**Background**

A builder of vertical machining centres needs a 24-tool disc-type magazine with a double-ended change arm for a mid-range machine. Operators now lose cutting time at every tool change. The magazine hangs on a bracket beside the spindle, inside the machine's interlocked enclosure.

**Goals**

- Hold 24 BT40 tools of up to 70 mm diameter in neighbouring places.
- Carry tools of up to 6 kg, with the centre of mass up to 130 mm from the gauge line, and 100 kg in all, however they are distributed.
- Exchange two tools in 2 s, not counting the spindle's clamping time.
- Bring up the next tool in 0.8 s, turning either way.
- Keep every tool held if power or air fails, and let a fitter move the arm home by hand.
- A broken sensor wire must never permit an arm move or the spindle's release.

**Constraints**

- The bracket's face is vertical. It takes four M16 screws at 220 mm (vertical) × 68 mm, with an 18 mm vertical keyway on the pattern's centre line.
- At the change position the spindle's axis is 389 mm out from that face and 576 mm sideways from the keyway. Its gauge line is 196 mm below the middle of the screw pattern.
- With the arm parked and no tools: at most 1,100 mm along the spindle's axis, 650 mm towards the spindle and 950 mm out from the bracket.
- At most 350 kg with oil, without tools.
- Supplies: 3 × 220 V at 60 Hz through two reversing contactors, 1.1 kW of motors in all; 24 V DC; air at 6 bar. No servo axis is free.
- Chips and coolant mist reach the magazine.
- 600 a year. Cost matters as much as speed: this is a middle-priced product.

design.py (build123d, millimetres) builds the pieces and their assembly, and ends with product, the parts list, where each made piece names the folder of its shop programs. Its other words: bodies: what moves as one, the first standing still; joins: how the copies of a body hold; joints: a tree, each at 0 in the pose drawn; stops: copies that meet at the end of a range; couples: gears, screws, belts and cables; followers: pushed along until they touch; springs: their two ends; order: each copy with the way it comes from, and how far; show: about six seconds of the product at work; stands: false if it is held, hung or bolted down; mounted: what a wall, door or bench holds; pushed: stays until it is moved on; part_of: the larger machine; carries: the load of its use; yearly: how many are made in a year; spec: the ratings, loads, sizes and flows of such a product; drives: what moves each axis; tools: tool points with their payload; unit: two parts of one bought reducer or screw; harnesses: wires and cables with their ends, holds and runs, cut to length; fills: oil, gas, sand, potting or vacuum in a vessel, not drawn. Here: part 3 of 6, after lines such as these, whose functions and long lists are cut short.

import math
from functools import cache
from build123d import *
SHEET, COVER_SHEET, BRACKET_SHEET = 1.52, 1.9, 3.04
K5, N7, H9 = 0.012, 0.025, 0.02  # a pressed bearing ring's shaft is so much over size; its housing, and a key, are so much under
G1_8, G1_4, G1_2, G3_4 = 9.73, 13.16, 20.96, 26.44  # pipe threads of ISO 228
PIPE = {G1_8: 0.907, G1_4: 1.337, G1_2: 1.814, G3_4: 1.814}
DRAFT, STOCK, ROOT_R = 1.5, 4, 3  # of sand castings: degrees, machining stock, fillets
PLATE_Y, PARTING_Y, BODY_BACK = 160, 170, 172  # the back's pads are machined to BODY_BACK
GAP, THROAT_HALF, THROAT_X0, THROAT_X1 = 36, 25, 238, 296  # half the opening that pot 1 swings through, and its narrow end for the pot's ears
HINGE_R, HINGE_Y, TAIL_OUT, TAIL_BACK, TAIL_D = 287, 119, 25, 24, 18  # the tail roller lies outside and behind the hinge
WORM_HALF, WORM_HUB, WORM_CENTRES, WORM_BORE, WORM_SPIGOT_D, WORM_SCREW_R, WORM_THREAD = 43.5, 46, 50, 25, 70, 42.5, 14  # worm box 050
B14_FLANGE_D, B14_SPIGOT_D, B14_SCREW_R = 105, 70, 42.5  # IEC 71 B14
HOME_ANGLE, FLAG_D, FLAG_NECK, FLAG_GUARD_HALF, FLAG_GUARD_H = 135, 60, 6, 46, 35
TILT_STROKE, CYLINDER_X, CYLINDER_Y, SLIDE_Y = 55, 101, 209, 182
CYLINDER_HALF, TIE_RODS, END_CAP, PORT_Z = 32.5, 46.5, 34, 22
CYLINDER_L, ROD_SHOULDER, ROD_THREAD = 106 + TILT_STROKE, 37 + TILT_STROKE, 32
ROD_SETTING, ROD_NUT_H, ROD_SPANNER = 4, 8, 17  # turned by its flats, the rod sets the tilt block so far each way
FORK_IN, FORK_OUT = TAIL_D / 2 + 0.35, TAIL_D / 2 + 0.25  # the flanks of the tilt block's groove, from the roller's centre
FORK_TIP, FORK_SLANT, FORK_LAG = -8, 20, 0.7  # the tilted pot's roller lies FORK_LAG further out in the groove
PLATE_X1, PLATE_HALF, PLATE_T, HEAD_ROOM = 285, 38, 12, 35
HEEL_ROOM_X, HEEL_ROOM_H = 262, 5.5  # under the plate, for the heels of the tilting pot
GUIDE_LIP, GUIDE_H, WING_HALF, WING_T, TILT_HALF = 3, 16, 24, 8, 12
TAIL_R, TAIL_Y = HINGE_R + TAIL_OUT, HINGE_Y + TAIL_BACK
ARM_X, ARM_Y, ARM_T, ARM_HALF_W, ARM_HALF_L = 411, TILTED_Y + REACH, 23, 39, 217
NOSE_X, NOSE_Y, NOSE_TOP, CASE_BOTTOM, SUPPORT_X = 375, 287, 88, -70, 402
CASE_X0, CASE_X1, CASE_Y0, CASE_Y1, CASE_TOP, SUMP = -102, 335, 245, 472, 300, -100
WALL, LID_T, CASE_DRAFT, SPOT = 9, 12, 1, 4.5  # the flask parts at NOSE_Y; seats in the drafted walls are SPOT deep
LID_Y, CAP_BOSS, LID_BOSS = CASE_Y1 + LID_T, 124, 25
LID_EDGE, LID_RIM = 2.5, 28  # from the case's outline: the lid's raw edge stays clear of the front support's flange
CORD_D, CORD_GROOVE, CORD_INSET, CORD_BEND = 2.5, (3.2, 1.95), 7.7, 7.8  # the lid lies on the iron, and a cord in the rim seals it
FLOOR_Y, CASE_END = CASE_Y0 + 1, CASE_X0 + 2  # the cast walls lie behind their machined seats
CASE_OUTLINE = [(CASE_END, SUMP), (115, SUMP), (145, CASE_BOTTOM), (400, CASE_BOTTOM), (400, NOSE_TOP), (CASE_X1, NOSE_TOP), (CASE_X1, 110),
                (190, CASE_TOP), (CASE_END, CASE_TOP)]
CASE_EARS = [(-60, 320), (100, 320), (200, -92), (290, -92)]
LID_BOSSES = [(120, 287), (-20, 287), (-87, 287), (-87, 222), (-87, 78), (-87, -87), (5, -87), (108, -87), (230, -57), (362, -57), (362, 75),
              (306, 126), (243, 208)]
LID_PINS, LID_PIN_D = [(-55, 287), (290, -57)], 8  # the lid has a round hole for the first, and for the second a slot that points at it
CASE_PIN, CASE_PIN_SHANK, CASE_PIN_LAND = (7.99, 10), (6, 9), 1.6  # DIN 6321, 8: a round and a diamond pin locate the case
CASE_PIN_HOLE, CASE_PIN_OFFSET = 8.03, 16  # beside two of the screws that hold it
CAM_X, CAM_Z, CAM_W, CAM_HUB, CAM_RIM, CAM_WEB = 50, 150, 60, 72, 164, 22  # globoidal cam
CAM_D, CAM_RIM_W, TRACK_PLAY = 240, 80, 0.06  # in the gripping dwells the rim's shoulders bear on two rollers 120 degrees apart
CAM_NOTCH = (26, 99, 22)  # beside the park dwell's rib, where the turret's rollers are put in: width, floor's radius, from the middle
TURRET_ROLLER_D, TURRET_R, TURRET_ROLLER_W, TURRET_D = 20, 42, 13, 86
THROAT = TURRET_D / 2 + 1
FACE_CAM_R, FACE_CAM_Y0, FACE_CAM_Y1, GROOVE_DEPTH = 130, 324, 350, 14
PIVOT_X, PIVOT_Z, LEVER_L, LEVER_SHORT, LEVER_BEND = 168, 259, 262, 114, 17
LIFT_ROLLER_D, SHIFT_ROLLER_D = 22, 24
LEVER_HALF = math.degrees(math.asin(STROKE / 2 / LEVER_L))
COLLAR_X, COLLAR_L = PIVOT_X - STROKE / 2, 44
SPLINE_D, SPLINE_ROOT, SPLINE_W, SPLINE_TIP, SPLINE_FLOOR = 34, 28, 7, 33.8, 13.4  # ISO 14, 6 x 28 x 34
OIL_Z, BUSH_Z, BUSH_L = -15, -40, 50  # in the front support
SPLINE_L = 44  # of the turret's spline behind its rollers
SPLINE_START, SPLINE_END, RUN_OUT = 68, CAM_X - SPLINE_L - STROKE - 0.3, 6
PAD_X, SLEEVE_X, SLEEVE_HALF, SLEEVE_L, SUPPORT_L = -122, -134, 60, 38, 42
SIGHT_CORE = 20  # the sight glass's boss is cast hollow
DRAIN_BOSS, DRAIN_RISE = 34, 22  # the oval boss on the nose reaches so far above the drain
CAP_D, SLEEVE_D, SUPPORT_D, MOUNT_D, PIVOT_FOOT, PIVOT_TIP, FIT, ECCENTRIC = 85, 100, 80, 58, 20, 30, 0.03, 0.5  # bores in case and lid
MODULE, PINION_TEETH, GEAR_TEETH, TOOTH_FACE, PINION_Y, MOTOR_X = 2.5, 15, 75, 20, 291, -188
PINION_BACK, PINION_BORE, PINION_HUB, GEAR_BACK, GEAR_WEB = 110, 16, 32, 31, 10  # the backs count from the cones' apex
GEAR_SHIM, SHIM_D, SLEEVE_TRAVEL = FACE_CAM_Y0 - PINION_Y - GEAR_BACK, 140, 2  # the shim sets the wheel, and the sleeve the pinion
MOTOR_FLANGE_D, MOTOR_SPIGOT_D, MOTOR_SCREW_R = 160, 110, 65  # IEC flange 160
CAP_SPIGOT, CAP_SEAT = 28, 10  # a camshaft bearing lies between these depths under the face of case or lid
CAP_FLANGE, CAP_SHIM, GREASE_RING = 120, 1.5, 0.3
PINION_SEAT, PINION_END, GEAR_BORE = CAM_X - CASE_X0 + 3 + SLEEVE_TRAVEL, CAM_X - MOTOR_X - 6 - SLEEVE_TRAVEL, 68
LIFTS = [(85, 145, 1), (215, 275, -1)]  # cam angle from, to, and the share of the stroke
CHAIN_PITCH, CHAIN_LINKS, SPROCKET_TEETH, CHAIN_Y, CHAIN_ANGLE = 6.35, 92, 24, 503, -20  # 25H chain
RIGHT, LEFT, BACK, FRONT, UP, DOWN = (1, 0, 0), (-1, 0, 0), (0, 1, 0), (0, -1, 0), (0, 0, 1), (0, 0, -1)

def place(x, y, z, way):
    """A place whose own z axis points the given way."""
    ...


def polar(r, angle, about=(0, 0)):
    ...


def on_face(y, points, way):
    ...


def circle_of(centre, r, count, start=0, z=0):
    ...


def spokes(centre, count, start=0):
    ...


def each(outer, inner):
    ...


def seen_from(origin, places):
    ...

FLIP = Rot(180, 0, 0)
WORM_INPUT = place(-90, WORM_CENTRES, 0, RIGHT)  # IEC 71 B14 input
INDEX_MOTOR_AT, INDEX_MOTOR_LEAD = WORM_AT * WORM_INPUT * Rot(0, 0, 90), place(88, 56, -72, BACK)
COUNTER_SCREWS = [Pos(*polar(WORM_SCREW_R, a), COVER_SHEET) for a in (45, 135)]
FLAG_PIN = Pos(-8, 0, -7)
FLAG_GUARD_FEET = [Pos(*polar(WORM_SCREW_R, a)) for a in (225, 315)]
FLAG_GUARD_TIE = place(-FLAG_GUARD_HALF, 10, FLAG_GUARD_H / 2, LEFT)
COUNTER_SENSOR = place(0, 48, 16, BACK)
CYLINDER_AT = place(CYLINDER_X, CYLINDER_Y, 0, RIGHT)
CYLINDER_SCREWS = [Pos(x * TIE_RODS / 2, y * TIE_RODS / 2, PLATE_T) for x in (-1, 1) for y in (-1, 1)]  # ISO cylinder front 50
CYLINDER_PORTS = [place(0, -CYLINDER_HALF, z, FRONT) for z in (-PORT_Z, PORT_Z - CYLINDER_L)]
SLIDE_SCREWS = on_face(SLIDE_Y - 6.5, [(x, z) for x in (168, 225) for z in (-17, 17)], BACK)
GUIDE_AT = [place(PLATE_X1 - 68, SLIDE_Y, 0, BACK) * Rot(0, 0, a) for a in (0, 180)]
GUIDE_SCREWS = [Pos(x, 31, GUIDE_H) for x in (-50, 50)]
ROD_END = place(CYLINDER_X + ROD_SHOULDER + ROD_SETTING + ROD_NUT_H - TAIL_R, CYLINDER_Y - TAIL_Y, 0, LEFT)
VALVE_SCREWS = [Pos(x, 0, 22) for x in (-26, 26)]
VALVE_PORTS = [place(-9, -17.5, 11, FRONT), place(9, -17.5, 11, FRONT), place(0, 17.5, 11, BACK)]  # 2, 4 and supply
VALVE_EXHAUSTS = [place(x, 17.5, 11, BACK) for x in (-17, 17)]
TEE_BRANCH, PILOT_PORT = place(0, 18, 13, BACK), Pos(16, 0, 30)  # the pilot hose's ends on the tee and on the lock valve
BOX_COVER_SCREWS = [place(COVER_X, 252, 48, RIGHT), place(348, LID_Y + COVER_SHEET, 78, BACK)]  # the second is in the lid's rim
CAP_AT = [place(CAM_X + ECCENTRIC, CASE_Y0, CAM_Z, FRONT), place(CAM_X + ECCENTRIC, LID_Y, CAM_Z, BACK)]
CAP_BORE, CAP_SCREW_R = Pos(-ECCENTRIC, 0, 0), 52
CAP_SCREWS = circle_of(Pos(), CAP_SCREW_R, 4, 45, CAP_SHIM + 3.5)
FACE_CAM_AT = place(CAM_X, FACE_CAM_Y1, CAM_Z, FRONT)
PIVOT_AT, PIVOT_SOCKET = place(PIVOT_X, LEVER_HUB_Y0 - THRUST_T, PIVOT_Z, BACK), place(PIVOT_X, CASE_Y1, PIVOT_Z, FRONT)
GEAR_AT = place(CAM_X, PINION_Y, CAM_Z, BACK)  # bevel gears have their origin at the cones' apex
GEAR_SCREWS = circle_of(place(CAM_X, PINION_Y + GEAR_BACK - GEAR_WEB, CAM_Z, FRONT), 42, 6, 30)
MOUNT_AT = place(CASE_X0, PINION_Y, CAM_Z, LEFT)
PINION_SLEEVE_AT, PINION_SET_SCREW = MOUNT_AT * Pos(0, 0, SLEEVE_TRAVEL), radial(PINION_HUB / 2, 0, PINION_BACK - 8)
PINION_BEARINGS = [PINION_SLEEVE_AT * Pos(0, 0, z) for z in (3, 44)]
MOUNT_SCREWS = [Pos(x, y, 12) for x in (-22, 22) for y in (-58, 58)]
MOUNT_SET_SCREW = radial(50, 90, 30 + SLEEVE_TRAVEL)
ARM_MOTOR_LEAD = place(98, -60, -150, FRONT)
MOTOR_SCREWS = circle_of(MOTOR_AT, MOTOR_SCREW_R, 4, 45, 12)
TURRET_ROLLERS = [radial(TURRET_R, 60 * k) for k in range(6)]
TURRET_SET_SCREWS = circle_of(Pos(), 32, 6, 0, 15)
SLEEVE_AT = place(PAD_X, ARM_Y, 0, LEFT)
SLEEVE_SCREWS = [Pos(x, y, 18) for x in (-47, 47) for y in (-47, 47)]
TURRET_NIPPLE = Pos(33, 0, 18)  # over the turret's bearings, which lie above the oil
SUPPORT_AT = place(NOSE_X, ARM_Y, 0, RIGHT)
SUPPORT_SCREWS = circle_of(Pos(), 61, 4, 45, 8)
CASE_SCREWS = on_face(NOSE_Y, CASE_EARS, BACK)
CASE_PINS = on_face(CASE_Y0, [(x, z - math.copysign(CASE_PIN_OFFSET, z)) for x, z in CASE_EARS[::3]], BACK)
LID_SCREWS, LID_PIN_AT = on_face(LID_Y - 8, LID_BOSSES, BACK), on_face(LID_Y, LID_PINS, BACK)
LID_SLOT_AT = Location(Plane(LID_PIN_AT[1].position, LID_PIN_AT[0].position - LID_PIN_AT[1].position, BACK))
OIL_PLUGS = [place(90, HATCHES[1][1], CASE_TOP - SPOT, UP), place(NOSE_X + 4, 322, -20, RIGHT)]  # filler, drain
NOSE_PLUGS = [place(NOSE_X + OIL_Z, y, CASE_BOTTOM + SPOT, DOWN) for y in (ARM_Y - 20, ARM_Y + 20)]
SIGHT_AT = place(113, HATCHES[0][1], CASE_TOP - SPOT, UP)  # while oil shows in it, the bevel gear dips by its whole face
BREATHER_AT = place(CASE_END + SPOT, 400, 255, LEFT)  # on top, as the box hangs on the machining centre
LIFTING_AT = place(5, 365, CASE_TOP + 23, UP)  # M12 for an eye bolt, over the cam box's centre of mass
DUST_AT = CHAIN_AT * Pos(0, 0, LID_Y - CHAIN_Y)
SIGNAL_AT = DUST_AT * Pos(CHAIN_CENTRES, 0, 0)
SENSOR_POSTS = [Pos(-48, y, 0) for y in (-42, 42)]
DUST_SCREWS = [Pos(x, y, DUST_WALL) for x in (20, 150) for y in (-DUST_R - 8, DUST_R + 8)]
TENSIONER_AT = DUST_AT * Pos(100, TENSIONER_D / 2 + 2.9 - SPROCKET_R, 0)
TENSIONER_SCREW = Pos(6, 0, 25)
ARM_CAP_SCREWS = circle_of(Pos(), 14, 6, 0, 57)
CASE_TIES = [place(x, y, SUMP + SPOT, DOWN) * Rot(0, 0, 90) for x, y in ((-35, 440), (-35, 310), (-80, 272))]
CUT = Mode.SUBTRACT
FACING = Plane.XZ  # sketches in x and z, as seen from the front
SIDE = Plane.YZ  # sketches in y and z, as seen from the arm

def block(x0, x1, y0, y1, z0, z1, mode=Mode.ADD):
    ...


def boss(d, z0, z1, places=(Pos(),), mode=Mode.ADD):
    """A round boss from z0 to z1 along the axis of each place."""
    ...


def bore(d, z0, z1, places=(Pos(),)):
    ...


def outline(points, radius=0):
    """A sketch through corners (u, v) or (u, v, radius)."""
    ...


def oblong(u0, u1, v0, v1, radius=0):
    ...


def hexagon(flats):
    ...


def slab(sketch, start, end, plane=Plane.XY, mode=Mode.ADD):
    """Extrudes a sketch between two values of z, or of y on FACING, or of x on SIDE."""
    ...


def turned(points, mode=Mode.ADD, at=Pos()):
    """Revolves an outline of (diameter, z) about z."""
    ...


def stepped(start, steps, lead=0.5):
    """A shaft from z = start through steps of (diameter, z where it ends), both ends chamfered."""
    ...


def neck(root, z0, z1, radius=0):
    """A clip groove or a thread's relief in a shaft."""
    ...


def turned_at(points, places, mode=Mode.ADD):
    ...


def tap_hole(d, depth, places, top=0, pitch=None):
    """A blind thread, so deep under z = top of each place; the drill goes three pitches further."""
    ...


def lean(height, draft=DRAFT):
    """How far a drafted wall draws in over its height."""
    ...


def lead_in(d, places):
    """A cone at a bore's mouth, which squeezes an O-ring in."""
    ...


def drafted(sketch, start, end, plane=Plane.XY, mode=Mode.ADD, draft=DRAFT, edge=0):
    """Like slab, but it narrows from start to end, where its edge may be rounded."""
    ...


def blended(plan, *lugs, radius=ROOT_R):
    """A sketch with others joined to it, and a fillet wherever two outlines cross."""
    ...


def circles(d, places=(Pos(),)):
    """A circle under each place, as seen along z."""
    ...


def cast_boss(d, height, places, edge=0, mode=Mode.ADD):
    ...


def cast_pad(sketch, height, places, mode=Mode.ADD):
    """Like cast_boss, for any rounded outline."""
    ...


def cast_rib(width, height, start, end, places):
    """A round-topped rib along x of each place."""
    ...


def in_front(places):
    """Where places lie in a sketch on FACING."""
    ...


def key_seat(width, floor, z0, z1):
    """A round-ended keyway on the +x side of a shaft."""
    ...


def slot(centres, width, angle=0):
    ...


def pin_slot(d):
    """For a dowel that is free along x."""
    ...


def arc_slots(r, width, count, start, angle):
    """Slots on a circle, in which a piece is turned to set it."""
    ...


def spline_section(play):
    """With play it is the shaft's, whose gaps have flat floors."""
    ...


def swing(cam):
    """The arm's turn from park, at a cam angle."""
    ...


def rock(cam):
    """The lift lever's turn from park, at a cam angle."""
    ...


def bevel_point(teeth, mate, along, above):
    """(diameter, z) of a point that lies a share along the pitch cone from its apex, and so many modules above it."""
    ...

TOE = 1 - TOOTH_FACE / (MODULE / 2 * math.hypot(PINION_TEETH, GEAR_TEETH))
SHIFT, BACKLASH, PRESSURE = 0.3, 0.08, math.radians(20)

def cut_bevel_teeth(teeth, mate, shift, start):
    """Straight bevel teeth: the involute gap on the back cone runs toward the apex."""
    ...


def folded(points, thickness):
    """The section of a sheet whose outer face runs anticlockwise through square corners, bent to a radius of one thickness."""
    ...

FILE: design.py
def make_counter_flag():
    """Clamps the driver in the hollow shaft; each of its two lobes counts one pot."""
    with BuildPart() as flag:
        stepped(0, [(WORM_BORE + 10, FLAG_NECK), (FLAG_D, 20)])
        for side in (-1, 1):
            block(10 * side, 40 * side, -40, 40, FLAG_NECK - 0.5, 20, CUT)
        bore(6.6, 0, 20)
        bore(3.2, 0, 27, [FLAG_PIN])
    return flag.part


def make_counter_bracket():
    wall = COUNTER_SENSOR.position.Y
    with BuildPart() as bracket:
        slab(folded([(16, 0), (wall, 0), (wall, 30)], COVER_SHEET), -40, 40, SIDE)
        bore(WORM_SPIGOT_D + 1, 0, 5)
        bore(9, -4, 0, COUNTER_SCREWS)
        bore(12.5, -4, 0, [COUNTER_SENSOR])  # sensor bracket M12
    return bracket.part


def make_flag_guard():
    """Keeps fingers and the sensor's cable from the counter flag; the bracket closes its fourth side. Two slots take a cable tie."""
    half, top, wall, gap = FLAG_GUARD_HALF, FLAG_GUARD_H + COVER_SHEET, COUNTER_SENSOR.position.Y, 2
    flat = half - 2 * COVER_SHEET - 1.5
    with BuildPart() as guard:
        slab(folded([(half, gap), (half, top), (-half, top), (-half, gap)], COVER_SHEET), -flat, wall, FACING)
        slab(folded([(0, top), (-half, top), (-half, gap)], COVER_SHEET), -flat, flat, SIDE)
        for y in (-4, 4):
            extrude(FLAG_GUARD_TIE * Pos(0, y) * slot(3, 2.5), -COVER_SHEET, mode=CUT)
        bore(9, FLAG_GUARD_H, top, FLAG_GUARD_FEET)
    return guard.part


def make_worm_box():
    """Worm box 050, 1:40, with an IEC 71 B14 input."""
    with BuildPart() as case:
        slab(oblong(-60, 60, -60, 84, 10), 4 - WORM_HALF, WORM_HALF - 4)
        boss(100, -WORM_HALF, WORM_HALF)
        boss(WORM_SPIGOT_D, -WORM_HUB, WORM_HUB)
        boss(60, 0, 35, [WORM_INPUT])
        boss(B14_FLANGE_D, 0, 7, [WORM_INPUT])
        for y in range(-48, 73, 10):
            block(56, 61, y - 2, y + 2, -30, 30, CUT)
        bore(40.1, -WORM_HUB, WORM_HUB)
        bore(80, -13, 13)
        bore(22.1, 0, 140, [WORM_INPUT])
        bore(B14_SPIGOT_D, 0, 3, [WORM_INPUT])
        bore(6.6, 0, 7, circle_of(WORM_INPUT, B14_SCREW_R, 4, 45))
        for face in (Pos(), FLIP):
            bore(8, WORM_HALF - WORM_THREAD, WORM_HALF, circle_of(face, WORM_SCREW_R, 4, 45))
    return case.part


def make_worm_wheel():
    with BuildPart() as wheel:
        stepped(-WORM_HUB, [(40, -12), (77, 12), (40, WORM_HUB)])
        bore(WORM_BORE, -WORM_HUB, WORM_HUB)
        block(0, 15.8, -4, 4, -WORM_HUB, WORM_HUB, CUT)
    return wheel.part


def make_worm():
    with BuildPart() as worm:
        stepped(3.5, [(22, 139)])
        bore(14, 0, 33)
        block(0, 9.3, -2.5, 2.5, 0, 33, CUT)
    return worm.part


def motor_frame(d, front, back, cowl):
    """Finned frame behind z = front, with the cowl over brake and fan."""
    boss(d - 16, back, front)
    with PolarLocations(0, 24, 7.5):
        block(d / 2 - 10, d / 2 - 1, -1.2, 1.2, back + 4, front - 8)
    turned([(0, back), (d, back), (d, cowl, 12), (0, cowl)])
    with PolarLocations(0, 12):
        block(16, d / 2 - 16, -2.5, 2.5, cowl, cowl + 2, CUT)


def make_index_motor():
    """IEC 71 B14 brake motor."""
    with BuildPart() as motor:
        turned([(0, 2.5), (B14_SPIGOT_D, 2.5), (B14_SPIGOT_D, 0), (B14_FLANGE_D, 0), (B14_FLANGE_D, -14), (120, -24), (0, -24)])
        motor_frame(136, -24, -160, -270)
        slab(oblong(-38, 38, -120, -40, 8), 52, 110, SIDE)  # terminal box with the brake's rectifier
        boss(20, -20, 0, [INDEX_MOTOR_LEAD])
        bore(15.1, -30, 3)
        bore(6, -12, 0, circle_of(Pos(), B14_SCREW_R, 4, 45))
    return motor.part


def make_index_motor_shaft():
    with BuildPart() as shaft:
        stepped(-29.9, [(15, 0), (14, 30)])
        block(0, 9, -2.5, 2.5, 5, 27)
    return shaft.part


# ---------------------------------------------------------------- tilt drive
def heel_room():
    return oblong(HEEL_ROOM_X, PLATE_X1 + 15, -THROAT_HALF, THROAT_HALF, 7)


def make_cylinder_plate():
    """Angle that carries the cylinder and the tilt block's guides."""
    face, top = CYLINDER_X + PLATE_T, CYLINDER_Y + 33
    with BuildPart() as plate:
        slab(outline([(CYLINDER_X, BODY_BACK), (PLATE_X1, BODY_BACK), (PLATE_X1, SLIDE_Y), (face + HEAD_ROOM, SLIDE_Y),
                      (face + HEAD_ROOM, SLIDE_Y - 3), (face, SLIDE_Y - 3), (face, top), (CYLINDER_X, top)]), -PLATE_HALF, PLATE_HALF)
        slab(oblong(THROAT_X0, 310, -13, 13, 7), BODY_BACK, SLIDE_Y, FACING, CUT)
        slab(heel_room(), BODY_BACK, BODY_BACK + HEEL_ROOM_H, FACING, CUT)
        bore(40.1, 0, PLATE_T, [CYLINDER_AT])  # ISO mounting 50
        bore(9, -PLATE_T, 0, each([CYLINDER_AT], CYLINDER_SCREWS))
        bore(6, -30, 0, each(GUIDE_AT, GUIDE_SCREWS))
        bore(6.6, -5, 0, SLIDE_SCREWS)
        bore(11, 0, 7, SLIDE_SCREWS)
    return plate.part


def make_guide_strip():
    """A wing of the tilt block runs in its groove."""
    floor, roof = WING_HALF + 0.1, GUIDE_LIP + WING_T + 0.2
    with BuildPart() as strip:
        slab(outline([(17, 0), (PLATE_HALF, 0), (PLATE_HALF, GUIDE_H), (17, GUIDE_H), (17, roof), (floor, roof), (floor, GUIDE_LIP), (17, GUIDE_LIP)]),
             -68, 68, SIDE)
        bore(6.6, -GUIDE_H, 0, GUIDE_SCREWS)
    return strip.part


TILT_SOLE = SLIDE_Y + GUIDE_LIP + 0.1 - TAIL_Y
FORK_MOUTHS = [side * Pos(0, 0, TILT_HALF) for side in (Pos(), FLIP)]  # a cone at each leads the passing rollers in


def tilt_block_outline():
    rear, rod, _ = ROD_END.position
    floor, half, top = 22, 19, TILT_SOLE + 14
    mouth = -FORK_IN / math.cos(math.radians(FORK_SLANT)) - lean(FORK_TIP, FORK_SLANT)
    corners = [(*polar(floor, 90 - FORK_SLANT, polar(side, -FORK_SLANT)), 6.5) for side in (-FORK_IN, FORK_OUT)]
    return outline([(rear, TILT_SOLE), (-half, TILT_SOLE, 6.5), (-half, FORK_TIP, 2), (mouth, FORK_TIP, 1), *corners,
                    (FORK_OUT, -lean(FORK_OUT, FORK_SLANT / 2), 5), (FORK_OUT, FORK_TIP, 1), (half, FORK_TIP, 2), (half + 6, 12, 20),
                    (half, 30, 10), (half, top, 10), (rear + 52, top, 8), (rear + 40, rod + 14, 4), (rear, rod + 14)])


def make_tilt_block():
    """Slide on the cylinder's rod; its groove takes the tail roller, and slants to give most leverage on the level pot. Origin on the roller."""
    rear = ROD_END.position.X
    with BuildPart() as tilt:
        slab(tilt_block_outline(), -TILT_HALF, TILT_HALF)
        block(rear, rear + 80, TILT_SOLE, TILT_SOLE + WING_T, -WING_HALF, WING_HALF)
        lead_in(TAIL_D, FORK_MOUTHS)
        tap_hole(16, 28, [ROD_END], pitch=1.5)  # rod end M16x1.5
    return tilt.part


def make_cylinder():
    with BuildPart() as barrel:
        slab(oblong(-30, 30, -30, 30, 10), -CYLINDER_L, 0)
        for z in (-CYLINDER_L, -END_CAP):
            slab(oblong(-CYLINDER_HALF, CYLINDER_HALF, -CYLINDER_HALF, CYLINDER_HALF, 6), z, z + END_CAP)
        boss(40, -CYLINDER_L - 4, 26)
        bore(20.1, -40, 26)
        bore(50, END_CAP - CYLINDER_L, -END_CAP)
        bore(8, -28, -12, CYLINDER_SCREWS)
        bore(G1_4, -11, 0, CYLINDER_PORTS)
        bore(6, -19, 0, CYLINDER_PORTS)
        bore(6, PORT_Z - CYLINDER_L, -PORT_Z, [Pos(0, -16.5, 0)])  # from each port to its side of the piston
    return barrel.part


def make_cylinder_rod():
    with BuildPart() as rod:
        stepped(-72, [(49.9, -END_CAP), (20, ROD_SHOULDER), (16, ROD_SHOULDER + ROD_THREAD)])  # rod thread M16x1.5
        for side in (-1, 1):
            block(-10, 10, side * ROD_SPANNER / 2, side * 11, ROD_SHOULDER - 8, ROD_SHOULDER, CUT)
    return rod.part


def make_speed_control():
    """G1/4 meter-out throttle with a push-in 6 port."""
    with BuildPart() as fitting:
        stepped(-8, [(G1_4, 0), (15, 30)])
        slab(hexagon(17), 0, 6)
        boss(9, 0, 18, [place(0, 0, 16, RIGHT)])
        bore(4, -8, 30)
        bore(6, 15, 30)
    return fitting.part


def make_lock_valve():
    """G1/4 pilot check valve with meter-out throttle: if the air fails it traps the cylinder's charge, and the pot at the gap stays level."""
    with BuildPart() as valve:
        stepped(-8, [(G1_4, 0), (15, 30)])
        slab(hexagon(17), 0, 6)
        boss(9, 0, 18, [place(0, 0, 16, FRONT)])
        boss(12, -22, 0, [PILOT_PORT])
        block(0, PILOT_PORT.position.X, -4, 4, 9, 23)
        bore(4, -8, 30)  # the poppet is not drawn
        bore(6, 15, 30)
        bore(4, -13, 0, [PILOT_PORT])
    return valve.part


def make_reed_switch():
    with BuildPart() as switch:
        slab(oblong(-30.8, 30.8, -52, 0.8, 10.8), -6, 6, FACING)  # spring clip round the barrel
        slab(oblong(-29.96, 29.96, -60, 0, 10), -6, 6, FACING, CUT)
        slab(oblong(-4, 4, -12, 12, 1.5), 0, 8)
    return switch.part


def make_valve():
    """5/2 valve with two 24 V coils; it stays where it is when power fails."""
    with BuildPart() as valve:
        block(-34, 34, -17.5, 17.5, 0, 22)
        for side in (-1, 1):
            block(34 * side, 48 * side, -14, 14, 1, 21)
            slab(oblong(48 * side, 78 * side, -15, 15, 3), 0.5, 21.5)
            slab(oblong(52 * side, 74 * side, 15, 42, 3), 1, 21)
            boss(14, 78, 86, [place(0, 0, 11, (side, 0, 0))])
        bore(4.5, -22, 0, VALVE_SCREWS)
        bore(G1_8, -9, 0, VALVE_PORTS + VALVE_EXHAUSTS)
    return valve.part


def make_push_in(tee=False):
    with BuildPart() as fitting:
        stepped(-6, [(G1_8, 0), (12, 19)])
        slab(hexagon(13), 0, 8)
        if tee:
            boss(9, -TEE_BRANCH.position.Y, 0, [TEE_BRANCH])
            bore(4, -TEE_BRANCH.position.Y, 0, [TEE_BRANCH])
        bore(4, -6, 19)
        bore(6, 4, 19)
    return fitting.part


def make_silencer():
    with BuildPart() as silencer:
        turned([(0, -6), (G1_8, -6), (G1_8, 0), (11, 0), (11, 4), (8, 18), (0, 18)])
        slab(hexagon(12), 0, 4)
    return silencer.part


# ---------------------------------------------------------------- cam box
def case_plan(nose, inset=0):
    """The case from the front, its nose ending at that x."""
    with BuildSketch() as plan:
        add(outline(CASE_OUTLINE))
        add(oblong(-200, nose, -200, 400), mode=Mode.INTERSECT)
        if inset:
            offset(amount=-inset, kind=Kind.INTERSECTION)
        fillet(plan.vertices(), 6)
    return plan.sketch


def case_ear(x, z):
    edge, tip = CASE_TOP - 4 if z > 0 else CASE_BOTTOM + 4, z + math.copysign(17, z)
    return outline([(x - 24, edge), (x + 24, edge), (x + 18, tip, 14), (x - 18, tip, 14)])


def case_outside():
    x, y, z = LIFTING_AT.position
    sleeve_pad = oblong(PAD_X - STOCK - 2, CASE_X0 + 20, -SLEEVE_HALF - 3, SLEEVE_HALF + 3, 6)
    with BuildPart() as case:
        drafted(blended(case_plan(NOSE_X + 2 * STOCK), sleeve_pad), NOSE_Y, CASE_Y1 + STOCK, FACING, draft=CASE_DRAFT)
        # the shallow side with its ears, and the pads for lifting eye and motor mount
        drafted(blended(case_plan(CASE_X1), *[case_ear(*at) for at in CASE_EARS], radius=5), NOSE_Y, FLOOR_Y, FACING, draft=CASE_DRAFT)
        cast_boss(CAP_BOSS, STOCK + FLOOR_Y - CASE_Y0, on_face(FLOOR_Y, in_front(CAP_AT[:1]), FRONT))
        for at in CASE_EARS:
            drafted(case_ear(*at), NOSE_Y, CASE_Y0 - STOCK, FACING)
        drafted(blended(case_plan(NOSE_X, 0.2), oblong(x - 16, x + 16, CAM_Z, z + SPOT, 5), radius=5), NOSE_Y, y + 17, FACING, draft=CASE_DRAFT)
        for y in (FLOOR_Y, PINION_Y + 46):
            drafted(Pos(CASE_X0, CAM_Z) * outline([(10, -83), (10, 83), (-STOCK, 69, 3), (-STOCK, -69, 3)]), NOSE_Y, y, FACING)
    return case.part


# Spot faces, as (diameter, places)
CASE_SEATS = [(30, OIL_PLUGS[:1]), (40, [SIGHT_AT]), (38, [LIFTING_AT]), (20, NOSE_PLUGS), (28, CASE_TIES), (22, [BREATHER_AT])]


def inside_wall(outside, inward, places):
    """Carries places onto the drafted inside of the wall whose outline lies at that x or z."""
    way, moved = Vector(inward), []
    for at in (p.position for p in places):
        depth = outside * sum(inward) - at.dot(way) + WALL + lean(max(at.Y - NOSE_Y - WALL, 0), CASE_DRAFT)
        moved.append(Location(Plane(at + way * depth, way.cross(Vector(BACK)), way + Vector(FRONT) * lean(1, CASE_DRAFT))))
    return moved

def case_core():
    floor, post, ledge = FLOOR_Y + WALL, PIVOT_AT.position.Y, CASE_Y1 - 34
    rim = case_plan(NOSE_X) - case_plan(NOSE_X, WALL + lean(ledge - NOSE_Y - WALL, CASE_DRAFT) - 0.2)
    with BuildPart() as room:
        slab(case_plan(CASE_X1, WALL), floor, NOSE_Y + WALL, FACING)
        fillet(room.edges().group_by(Axis.Y)[0], 4)
        drafted(case_plan(NOSE_X, WALL), NOSE_Y + WALL, CASE_Y1 + STOCK, FACING, draft=CASE_DRAFT)
        drafted(oblong(NOSE_Y + WALL + 2, ARM_Y - SLEEVE_HALF - 2, -50, 50, 8), CASE_X0 + 20, PAD_X + WALL, SIDE, edge=4)
        # bosses behind the bores and the threads, and ribs on the floor
        cast_boss(CAP_BOSS, CASE_Y0 + CAP_SPIGOT - floor, on_face(floor, in_front(CAP_AT[:1]), BACK), mode=CUT)
        turned([(0, post + STOCK), (49, post + STOCK), (49, post - 5), (38, post - 16, 8), (44, floor - 0.2, 5), (56, floor - 0.2), (0, floor - 4)],
               CUT, place(PIVOT_X, 0, PIVOT_Z, BACK))
        cast_pad(blended(circles(105), circles(25, SUPPORT_SCREWS), radius=4), 29, inside_wall(NOSE_X, LEFT, [SUPPORT_AT]), CUT)
        turned([(0, -30), (122, -30), (110, -36), (0, -36)], CUT, SLEEVE_AT)
        slab(blended(rim, circles(LID_BOSS, [Pos(*at) for at in LID_BOSSES + LID_PINS])), ledge, CASE_Y1 + STOCK, FACING, CUT)
        turned_at([(0, 0), (LID_BOSS, 0), (8, -12), (0, -12)], on_face(ledge, LID_BOSSES + LID_PINS, BACK), CUT)
        cast_boss(18, 15, inside_wall(CASE_END, RIGHT, each([MOUNT_AT], MOUNT_SCREWS)), 2, CUT)
        cast_boss(24, 4.5, inside_wall(CASE_END, RIGHT, [BREATHER_AT]), 1, CUT)
        cast_boss(38, 5.5, inside_wall(CASE_TOP, DOWN, OIL_PLUGS[:1]), 2, CUT)
        cast_boss(42, 5.5, inside_wall(CASE_TOP, DOWN, [SIGHT_AT]), 2, CUT)
        cast_boss(14, 9, inside_wall(SUMP, UP, CASE_TIES), 2, CUT)
        cast_boss(24, 21, inside_wall(CASE_BOTTOM, UP, NOSE_PLUGS), 2, CUT)
        with BuildPart(mode=CUT):
            cast_rib(8, 12, 58, 400, spokes(on_face(floor, in_front(CAP_AT[:1]), BACK)[0], 6, 30))
            cast_rib(8, post - floor - 10, PIVOT_Z, CASE_TOP, [place(PIVOT_X, floor, 0, BACK) * Rot(0, 0, -90)])
        # stubs that core the bores
        for d, depth, at in ((CAP_D, 30, CAP_AT[0]), (SUPPORT_D, SUPPORT_L, SUPPORT_AT), (SLEEVE_D, SLEEVE_L, SLEEVE_AT), (MOUNT_D, 15, MOUNT_AT)):
            boss(d - 2 * STOCK, -depth, 10, [at])
        boss(SIGHT_CORE, -14, 10, [SIGHT_AT])
    return room.part


@cache
def cord_loop():
    """What the lid's cord encloses: it runs along the rim, and passes inside each screw and pin."""
    with BuildSketch(mode=Mode.PRIVATE) as loop:
        add(case_plan(NOSE_X, CORD_INSET))
        with Locations(*LID_BOSSES, *LID_PINS):
            Circle(CORD_BEND, mode=CUT)
        fillet(loop.vertices(Select.LAST), CORD_BEND)
    return loop.sketch


def make_case():
    """Grey iron case, open to the back; only its nose shows."""
    with BuildPart() as case:
        add(case_outside())
        add(case_core(), mode=CUT)
        block(PAD_X, OIL_PLUGS[1].position.X, CASE_Y0, CASE_Y1, -200, 400, Mode.INTERSECT)
        with BuildPart(mode=CUT):
            block(NOSE_X, 400, CASE_Y0, CASE_Y1, -200, 400)
            extrude(OIL_PLUGS[1] * Pos(0, DRAIN_RISE / 2) * slot(DRAIN_RISE, DRAIN_BOSS, 90), 6, dir=LEFT, mode=CUT)
        # seats, bores and holes
        block(PAD_X, CASE_X0, CASE_Y0, CASE_Y1, CAM_Z - 80, CAM_Z + 80, CUT)
        bore(50, 0, STOCK, [PIVOT_AT])
        for d, places in CASE_SEATS:
            bore(d, 0, SPOT, places)
        bore(CAP_D, -30, 0, CAP_AT[:1])
        bore(PIVOT_FOOT, -30, 0, [PIVOT_AT])
        bore(SUPPORT_D, -SUPPORT_L, 0, [SUPPORT_AT])
        bore(SLEEVE_D, -SLEEVE_L, 0, [SLEEVE_AT])
        bore(MOUNT_D, -15, 0, [MOUNT_AT])
        for d, at in ((CAP_D, CAP_AT[0]), (SUPPORT_D, SUPPORT_AT), (SLEEVE_D, SLEEVE_AT), (MOUNT_D, MOUNT_AT)):
            lead_in(d, [at])
        outer, inner = (offset(cord_loop(), side * CORD_GROOVE[0] / 2, mode=Mode.PRIVATE) for side in (1, -1))
        slab(outer - inner, CASE_Y1 - CORD_GROOVE[1], CASE_Y1, FACING, CUT)
        bore(LID_PIN_D, -22, 0, on_face(CASE_Y1, LID_PINS, BACK))
        bore(13.5, CASE_Y0 - NOSE_Y, 0, CASE_SCREWS)
        bore(CASE_PIN_HOLE, 0, CASE_PIN[1] + 2, CASE_PINS)
        bore(G1_2, -18, 0, OIL_PLUGS)
        bore(G3_4, -14, 0, [SIGHT_AT])
        bore(G1_4, -12, 0, [BREATHER_AT])
        tap_hole(G1_8, 9, NOSE_PLUGS, pitch=PIPE[G1_8])
        tap_hole(12, 22, [LIFTING_AT])
        bore(5, -38, -9, NOSE_PLUGS)  # to the front bush
        tap_hole(6, 14, each(CAP_AT[:1], CAP_SCREWS), -CAP_SCREWS[0].position.Z)
        tap_hole(8, 19.5, each([SUPPORT_AT], SUPPORT_SCREWS), -8)
        tap_hole(8, 19.5, each([SLEEVE_AT], SLEEVE_SCREWS), -18)
        tap_hole(8, 15, each([MOUNT_AT], MOUNT_SCREWS), -12)
        tap_hole(8, 18, LID_SCREWS, -4)
        tap_hole(4, 7, CASE_TIES)
    return case.part


def make_lid_gasket():
    path = cord_loop().wire()
    with BuildPart() as gasket:
        with BuildSketch(Plane(path @ 0, UP, path % 0)):
            Circle(CORD_D / 2)
        sweep(path=path)
    return gasket.part


# The blind threads in the lid's back, as (size, depth, places on its face)
LID_THREADS = [(10, 15, [SIGNAL_AT]), (6, 10, on_face(LID_Y, in_front([TENSIONER_AT * TENSIONER_SCREW, *each([SIGNAL_AT], SENSOR_POSTS)]), BACK)),
               (5, 10, on_face(LID_Y, in_front(each([DUST_AT], DUST_SCREWS)), BACK))]


def lid_casting():
    """Plate with a rim; bosses on its inside keep the threads blind."""
    back, rim, field = LID_Y + STOCK, CASE_Y1 - 3, LID_Y - WALL
    with BuildPart() as lid:
        drafted(case_plan(NOSE_X, LID_EDGE), back, rim, FACING)
        drafted(case_plan(NOSE_X, LID_RIM), rim, field, FACING, CUT, 10, ROOT_R)
        cast_boss(124, 17, on_face(field, in_front(CAP_AT[1:]), FRONT), 2)
        cast_boss(48, field - rim, on_face(field, in_front([PIVOT_SOCKET]), FRONT))
        for d, depth, places in LID_THREADS:
            cast_boss(2.5 * d, depth + d - 6, on_face(field, in_front(places), FRONT), 2)
        turned([(0, STOCK), (CAP_D - 10, STOCK), (CAP_D - 8, -30), (0, -30)], CUT, CAP_AT[1])
    return lid.part


def make_lid():
    with BuildPart() as lid:
        add(lid_casting())
        block(-200, 400, LID_Y, LID_Y + STOCK, -200, 400, CUT)
        with BuildPart(mode=CUT):
            block(-200, 400, CASE_Y1 - 30, CASE_Y1, -200, 400)
            for d, places in [(132, CAP_AT[1:]), *[(4 * d, places) for d, _, places in LID_THREADS]]:
                bore(d, -50, 0, places)
        bore(CAP_D, -30, 0, CAP_AT[1:])
        lead_in(CAP_D, CAP_AT[1:])
        bore(PIVOT_TIP, -8, 0, [PIVOT_SOCKET])
        bore(9, -5, 0, LID_SCREWS)
        bore(14.5, 0, 9, LID_SCREWS)
        bore(LID_PIN_D, -LID_T, 0, LID_PIN_AT[:1])
        extrude(LID_SLOT_AT * pin_slot(LID_PIN_D), LID_T, dir=FRONT, mode=CUT)
        tap_hole(6, 14, each(CAP_AT[1:], CAP_SCREWS), -CAP_SCREWS[0].position.Z)
        tap_hole(5, 7.5, BOX_COVER_SCREWS[1:], -COVER_SHEET)
        for d, depth, places in LID_THREADS:
            tap_hole(d, depth, places)
    return lid.part


# Inside the cam box
# Keyways as (width, floor, from, to); grooves and reliefs as (root, from, to)
CAM_KEY, CAM_RELIEF = (14, 17, FACE_CAM_Y0 + 5 - ARM_Y, FACE_CAM_Y0 + 115 - ARM_Y), (42.7, CAM_W / 2 - 1.5, CAM_W / 2 + 1.5)
CAM_BORE, HUB_KEYWAY, SPROCKET_FLAT = 45, 26.3, (9, CHAIN_Y + 3 - ARM_Y)
CAM_JOURNAL, CAM_SEAT, SEAL_TRACK = 35 + K5, CAM_BORE - 0.01, 19.99


def make_camshaft():
    """z runs along +y from the middle of the globoidal cam."""
    shoulder = CAP_SPIGOT + GREASE_RING
    steps = [(CAM_JOURNAL, CASE_Y0 + shoulder), (42, FACE_CAM_Y0 - 10), (56, FACE_CAM_Y0), (CAM_SEAT, ARM_Y + CAM_W / 2),
             (CAM_BORE, LID_Y - shoulder), (CAM_JOURNAL, LID_Y - CAP_SEAT), (SEAL_TRACK, CHAIN_Y + 17)]  # seats for two 32007, KM 9 thread
    with BuildPart() as shaft:
        stepped(CASE_Y0 + CAP_SEAT - ARM_Y, [(d, y - ARM_Y) for d, y in steps], 1)
        neck(*CAM_RELIEF)
        key_seat(*CAM_KEY)  # keyed shaft 45
        block(SPROCKET_FLAT[0], 12, -10, 10, SPROCKET_FLAT[1], 200, CUT)
    return shaft.part


def hub_keyway():
    block(0, HUB_KEYWAY, -CAM_KEY[0] / 2, CAM_KEY[0] / 2, -CAM_W, CAM_W, CUT)  # keyed hub 45


def roller_tracks():
    """Each pass of a turret roller through the cam, as (cam angle, roller angle) pairs."""
    tracks = []
    for k in range(6):
        track = []
        for step in range(-360, 1081):
            cam = step / 2
            angle = (30 + 60 * k - swing(cam) + 180) % 360 - 180
            if abs(angle) < 67:
                track.append((cam, angle))
            elif track:
                if 0 <= track[0][0] < 360:
                    tracks.append(track[:-2:3] + track[-1:])
                track = []
    return tracks


def make_globoidal_cam():
    """The ribs turn the turret by 90, 180 and -90 degrees in one revolution; the turret's axis lies along x at y = -CAM_Z."""
    middle = TURRET_R + 1 + TURRET_ROLLER_W / 2
    rim, side = CAM_D / 2, CAM_RIM_W / 2
    edge = math.sqrt(THROAT ** 2 - (CAM_Z - rim) ** 2)
    with BuildPart() as cam:
        with BuildSketch(FACING):
            with BuildLine():
                ThreePointArc((rim, -edge), (CAM_Z - THROAT, 0), (rim, edge))
                Polyline((rim, edge), (rim, side), (CAM_BORE / 2, side), (CAM_BORE / 2, -side), (rim, -side), (rim, -edge))
            make_face()
        revolve(axis=Axis.Z)
        for track in roller_tracks():
            sections = []
            for turn, angle in track:
                along, across = Vector(0, *polar(1, angle)), Vector(0, *polar(1, angle + 90))
                rate = (swing(turn + 0.05) - swing(turn - 0.05)) / 0.1
                travel, at_tip = (Vector(r * along.Y - CAM_Z, 0, 0) - across * r * rate for r in (middle, middle + TURRET_ROLLER_W / 2))
                half = (TURRET_ROLLER_D + TRACK_PLAY) / 2 / math.cos(math.radians(travel.get_angle(at_tip)))  # wider where the track twists
                section = oblong(-9, TURRET_ROLLER_W / 2 + 1.5, -half, half)
                sections.append(Rot(0, 0, -turn) * (Plane(Vector(0, -CAM_Z, 0) + along * middle, along, travel) * section))
            loft(sections, mode=CUT, clean=False)
        for face in (Pos(), FLIP):
            turned([(0, CAM_W / 2), (CAM_HUB, CAM_W / 2), (CAM_HUB, CAM_WEB / 2), (CAM_RIM, CAM_WEB / 2), (CAM_RIM, side), (0, side)], CUT, face)
        width, floor, start = CAM_NOTCH
        for z0, z1 in ((-side, -start), (start, side)):
            slab(oblong(-width / 2, width / 2, -CAM_Z, -floor, 6.5), z0, z1, mode=CUT)
        hub_keyway()
    return cam.part


def groove_centre(cam):
    """Where the lift roller lies on the face cam at a cam angle."""
    x, z = polar(LEVER_SHORT, rock(cam) - 90 - LEVER_HALF - LEVER_BEND, (PIVOT_X - CAM_X, PIVOT_Z - CAM_Z))
    return Vector(x, z).rotate(Axis.Z, -cam)


def groove_wall(cam, side):
    way = (groove_centre(cam + 0.05) - groove_centre(cam - 0.05)).normalized()
    return groove_centre(cam) + Vector(-way.Y, way.X) * side * (LIFT_ROLLER_D / 2 + 0.04)


def make_face_cam():
    """The closed groove rocks the lift lever both ways. z = 0 is the grooved face."""
    thick = FACE_CAM_Y1 - FACE_CAM_Y0
    (out0, out1, _), (in0, in1, _) = LIFTS
    with BuildPart() as cam:
        stepped(FACE_CAM_Y1 - ARM_Y + CAM_W / 2, [(66, 0), (2 * FACE_CAM_R, thick), (GEAR_BORE - FIT, thick + GEAR_SHIM + 5)], 1)
        with BuildSketch():
            for side, mode in ((1, Mode.ADD), (-1, CUT)):
                with BuildLine():
                    for a, b in ((out0, out1), (in0, in1)):
                        Spline(*[groove_wall(c, side) for c in range(a, b + 1)])
                    for a, b in ((out1, in0), (in1, out0 + 360)):
                        ThreePointArc(*[groove_wall(c, side) for c in (a, (a + b) / 2, b)])
                make_face(mode=mode)
        extrude(amount=GROOVE_DEPTH, dir=UP, mode=CUT)
        bore(CAM_BORE, -40, 40)
        bore(60, thick, 40)
        hub_keyway()
        bore(8, -40, 0, seen_from(FACE_CAM_AT, GEAR_SCREWS))
    return cam.part


def make_bevel_gear():
    """Ring wheel of a matched, hardened and lapped 1:5 set."""
    web = GEAR_BACK - GEAR_WEB
    corners = [bevel_point(GEAR_TEETH, PINION_TEETH, along, above - SHIFT) for along, above in ((TOE, 1), (1, 1), (1, -2))]
    with BuildPart() as gear:
        turned([(GEAR_BORE, GEAR_BACK), (GEAR_BORE, web), (corners[0][0] - 4, web), *corners, (corners[-1][0], GEAR_BACK)])
        cut_bevel_teeth(GEAR_TEETH, PINION_TEETH, -SHIFT, 180)
        bore(9, -GEAR_WEB, 0, seen_from(GEAR_AT, GEAR_SCREWS))
    return gear.part


def make_gear_shim():
    """Ground to fit at assembly, once the cap shims have placed the camshaft: 0.1 of it changes the backlash by 0.07."""
    with BuildPart() as shim:
        boss(SHIM_D, GEAR_BACK, GEAR_BACK + GEAR_SHIM)
        bore(GEAR_BORE + 0.5, GEAR_BACK, GEAR_BACK + GEAR_SHIM)
        bore(9, -GEAR_WEB - GEAR_SHIM, 0, seen_from(GEAR_AT, GEAR_SCREWS))
    return shim.part


PINION_TOE, PINION_HEEL = (bevel_point(PINION_TEETH, GEAR_TEETH, along, 1 + SHIFT) for along in (TOE, 1))
PINION_KEY, PINION_KEYWAY = (5, 5, PINION_BACK - 25, PINION_BACK - 3), 10.3  # DIN 6885 for a shaft of 16
PINION_NOSE, PINION_RELIEF = (PINION_BORE - 0.01, PINION_BACK - 34, PINION_BACK), (37.7, PINION_SEAT + 54, PINION_SEAT + 57)
PINION_JOURNAL, MOTOR_SOCKET, SOCKET_KEYWAY = 40 + K5, 22, (6, 13.8)  # keyed hub 22
SOCKET_RELIEF = (29, PINION_END - 44, PINION_END - 39)  # takes the slotter's chips


def make_bevel_pinion():
    """The set's pinion, with bore, keyway and set screw."""
    width = PINION_KEY[0]
    with BuildPart() as pinion:
        turned([(0, PINION_TOE[1]), PINION_TOE, PINION_HEEL, (0, PINION_HEEL[1])])
        cut_bevel_teeth(PINION_TEETH, GEAR_TEETH, SHIFT, 180 / PINION_TEETH)
        boss(PINION_HUB, PINION_HEEL[1], PINION_BACK)
        turned([(0, 0), (PINION_BORE, 0), (PINION_BORE, PINION_BACK - 1.2), (PINION_BORE + 2.4, PINION_BACK), (0, PINION_BACK)], CUT)
        block(0, PINION_KEYWAY, -width / 2, width / 2, 0, PINION_BACK, CUT)
        bore(5, -PINION_HUB / 2, 0, [PINION_SET_SCREW])
    return pinion.part


def make_pinion_shaft():
    """Carries the pinion against a shoulder, and has a keyed socket for the gearmotor."""
    (nose, start, shoulder), end, width = PINION_NOSE, PINION_END, SOCKET_KEYWAY[0]
    with BuildPart() as shaft:
        stepped(start, [(nose, shoulder), (PINION_HUB, PINION_SEAT - 10), (46, PINION_SEAT), (PINION_JOURNAL, PINION_RELIEF[2]), (40, end)], 1)  # two 6008
        fillet(shaft.edges().filter_by_position(Axis.Z, shoulder, shoulder).sort_by(SortBy.LENGTH)[0], 1)
        key_seat(*PINION_KEY)
        neck(*PINION_RELIEF)
        bore(MOTOR_SOCKET, SOCKET_RELIEF[1], end)
        bore(*SOCKET_RELIEF)
        block(0, SOCKET_KEYWAY[1], -width / 2, width / 2, SOCKET_RELIEF[2], end, CUT)
    return shaft.part


SLEEVE_WAIST, MOUNT_O_RING, CAP_O_RING, SLEEVE_O_RING = (76, 24, 36), (55, -6.5, -3.8), (80, -10, -5.9), (95, -12, -7.9)
COVER_O_RING, SUPPORT_O_RING, TURRET_RELIEF, OIL_RING = (80, 5, 9.1), (75, -10, -5.9), (47.7, -127, -124), (76, OIL_Z - 2.5, OIL_Z + 2.5)


def make_pinion_sleeve():
    """Carries the pinion's two 6008 bearings. It is slid in or out to the pinion's mounting distance, and locked by a set screw."""
    with BuildPart() as sleeve:
        stepped(2, [(79.97, 59)], 1)
        bore(62, 0, 60)
        bore(68 - N7, 0, 18)
        bore(68 - N7, 44, 60)
        neck(*SLEEVE_WAIST)
    return sleeve.part


def make_pinion_spacer():
    """Between the inner rings, so that neither the press nor the nut loads the balls."""
    length = (PINION_BEARINGS[1].position - PINION_BEARINGS[0].position).length - 15
    with BuildPart() as spacer:
        stepped(0, [(47, length)])
        bore(40.2, 0, length)
    return spacer.part


MOUNT_L, MOUNT_WAIST = CASE_X0 - MOTOR_X, 104  # the flanges' backs are turned down to the waist


def motor_mount_casting():
    """Without its core. The flask parts at x = 0."""
    back, face = MOUNT_L - 14.5, MOUNT_L + 2.5
    with BuildPart() as mount:
        slab(outline([(-84, back), (0, back - 2), (84, back), (84, face), (0, face + 2), (-84, face)]), -84, 84, FACING)
        boss(166, 0, 2 * MOUNT_L, mode=Mode.INTERSECT)
        turned([(0, -15), (64, -12.5), (64, -4.8, ROOT_R), (110, -2.5), (110, 14.5), (98, 17, ROOT_R), (98, back - 2.5, ROOT_R), (112, back),
                (0, MOUNT_L)])
        for side in (-1, 1):
            drafted(oblong(-71, 71, -4.5, 16.5, 3), 0, 46 * side, SIDE)
    return mount.part


def make_motor_mount():
    with BuildPart() as mount:
        add(motor_mount_casting())
        with BuildPart(mode=Mode.INTERSECT):
            stepped(-10, [(MOUNT_D - FIT, 0), (180, 12), (MOUNT_WAIST, MOUNT_L - 12), (MOTOR_FLANGE_D, MOUNT_L)], 1)
        neck(*MOUNT_O_RING)
        bore(50, -10, 5)
        bore(80, 2, MOUNT_L)
        bore(MOTOR_SPIGOT_D, MOUNT_L - 4, MOUNT_L)  # IEC flange 160
        bore(9, -12, 0, MOUNT_SCREWS + seen_from(MOUNT_AT, MOTOR_SCREWS))
        bore(8, -12, 0, [MOUNT_SET_SCREW])
    return mount.part


def make_arm_motor():
    """Flange gearmotor 0.55 kW, 1:10, with a spring brake. After a power cut a lever frees the brake, and a spanner winds the arm home."""
    with BuildPart() as motor:
        turned([(0, 0), (MOTOR_FLANGE_D, 0), (MOTOR_FLANGE_D, -14), (132, -14), (140, -85), (148, -85), (148, -100), (0, -100)])
        boss(MOTOR_SPIGOT_D, 0, 3.5)
        motor_frame(145, -100, -225, -325)
        slab(oblong(-42, 42, -210, -120, 8), 55, 118, SIDE)  # terminal box with the brake's rectifier
        boss(20, -20, 0, [ARM_MOTOR_LEAD])
        bore(28, -325, -310)
        slab(hexagon(14), -324, -310)
        turned([(0, 60), (8, 60), (8, 112), (18, 112, 3), (18, 134, 6), (0, 134)], at=place(0, 0, -250, RIGHT))
        bore(25.1, -30, 4)
        bore(8, -14, 0, circle_of(Pos(), MOTOR_SCREW_R, 4, 45))
    return motor.part


def make_arm_motor_shaft():
    key = make_key(6, 6, 32)
    with BuildPart() as shaft:
        stepped(-29.9, [(25, 5), (MOTOR_SOCKET - FIT, 45)])
        add(Pos(7.5, 0, 26) * key)
    return shaft.part


def cap_slots(width):
    return arc_slots(CAP_SCREW_R, width, 4, 45, 30)


def make_bearing_cap(open_end):
    """Holds a camshaft bearing off centre: turning both caps in their slots preloads the turret's rollers in the cam."""
    with BuildPart() as cap:
        stepped(-CAP_SPIGOT, [(CAP_D - FIT, CAP_SHIM), (CAP_FLANGE, 10)], 1)
        neck(*CAP_O_RING)
        bore(62 - N7, -CAP_SPIGOT, -CAP_SEAT, [CAP_BORE])  # seat for a 32007
        bore(54, -CAP_SEAT, -6, [CAP_BORE])
        if open_end:
            bore(22, -CAP_SEAT, 10, [CAP_BORE])
            bore(35, 3, 10, [CAP_BORE])
        slab(cap_slots(6.6), 0, 10, mode=CUT)
        slab(cap_slots(11), CAP_SCREWS[0].position.Z, 10, mode=CUT)
    return cap.part


def make_blind_cap():
    return make_bearing_cap(False)


def make_open_cap():
    return make_bearing_cap(True)


def make_cap_shim():
    """Ground to fit at assembly: the pair sets the taper bearings' preload, and centres the globoidal cam on the turret."""
    with BuildPart() as shim:
        boss(CAP_FLANGE, 0, CAP_SHIM)
        bore(CAP_D + 0.5, 0, CAP_SHIM)
        bore(6.6, -CAP_SCREWS[0].position.Z, 0, CAP_SCREWS)
    return shim.part


TURRET_JOURNAL, TURRET_SHOULDER = 50 + K5, -62


def make_turret():
    """Splined sleeve with six radial rollers. z = 0 is the rollers' plane."""
    with BuildPart() as turret:
        stepped(-138, [(50, TURRET_RELIEF[1]), (TURRET_JOURNAL, TURRET_SHOULDER + GREASE_RING), (60, -16), (TURRET_D, 16)], 1)  # KM 10, two 32010
        neck(*TURRET_RELIEF)
        bore(36, -138, -SPLINE_L)
        slab(spline_section(0), -SPLINE_L, 16, mode=CUT)
        bore(10, -20, 0, TURRET_ROLLERS)
        bore(21, 0, 3, TURRET_ROLLERS)
        bore(6, -14, 1, TURRET_SET_SCREWS)
    return turret.part


def sleeve_flange():
    return oblong(-SLEEVE_HALF, SLEEVE_HALF, -SLEEVE_HALF, SLEEVE_HALF, 10)


def make_turret_sleeve():
    front = PAD_X - CAM_X - TURRET_SHOULDER
    with BuildPart() as sleeve:
        stepped(front, [(96, -32), (SLEEVE_D - FIT, 1)], 1)
        drafted(sleeve_flange(), PAD_X - SLEEVE_X, 0)
        neck(*SLEEVE_O_RING)
        bore(72, front, 12)
        bore(80 - N7, front, front + 20)
        bore(80 - N7, front + 44, 12)
        bore(85, front + 66, 12)
        lead_in(85, [Pos(0, 0, PAD_X - SLEEVE_X)])
        bore(9, -20, 0, SLEEVE_SCREWS)
    return sleeve.part


def make_spline_cover():
    with BuildPart() as cover:
        slab(sleeve_flange(), 12, 18)
        stepped(2, [(84.9, 13)], 1)
        neck(*COVER_O_RING)
        bore(9, -7, 0, SLEEVE_SCREWS)
        bore(6, -16, 0, [TURRET_NIPPLE])
    return cover.part


COLLAR_RELIEF = (37.7, COLLAR_X - COLLAR_L / 2 - ARM_X - 1, COLLAR_X - COLLAR_L / 2 - ARM_X + 2)
JOURNAL_D, JOURNAL_CHROME = 49.92, 0.02  # as ground: its hard chrome brings the journal to 50 f7
SEAT_D, COLLAR_SEAT, SPLINE_PLAY, STOP_THREAD = 40, 39.99, 0.02, Pos(0, 0, SPLINE_END - ARM_X) * FLIP


def make_output_shaft():
    """z runs along +x from the arm's seat."""
    spline0, spline1, collar = SPLINE_END - ARM_X, SPLINE_START - ARM_X, COLLAR_X + COLLAR_L / 2 - ARM_X
    with BuildPart() as shaft:
        boss(2 * SPLINE_FLOOR - 0.3, spline1, spline1 + RUN_OUT)
        stepped(spline1 + RUN_OUT, [(SEAT_D, COLLAR_RELIEF[2]), (COLLAR_SEAT, collar), (JOURNAL_D, 0), (SEAT_D, 39)], 1)  # KM 8, locking shaft 40
        neck(*COLLAR_RELIEF)
        turned([(JOURNAL_D - 2 * lean(4, 15), 0), (JOURNAL_D, -4), (JOURNAL_D + 2, -4), (JOURNAL_D + 2, 0)], CUT)  # leads the seal's lip on
        slab(spline_section(SPLINE_PLAY), spline0, spline1)
        tap_hole(5, 13, ARM_CAP_SCREWS, -18)
        tap_hole(8, 17, [STOP_THREAD])
    return shaft.part


def make_stop_washer():
    """On the spline's end: it meets the turret just past the full stroke."""
    return make_ring(8.4, 34.9, 5)


COLLAR_GROOVE = (56, -SHIFT_ROLLER_D / 2 - 0.04, SHIFT_ROLLER_D / 2 + 0.04)


def make_shift_collar():
    with BuildPart() as collar:
        stepped(-COLLAR_L / 2, [(84, COLLAR_GROOVE[1]), COLLAR_GROOVE[::2], (84, COLLAR_L / 2)], 1)
        bore(SEAT_D, -COLLAR_L, COLLAR_L)
    return collar.part
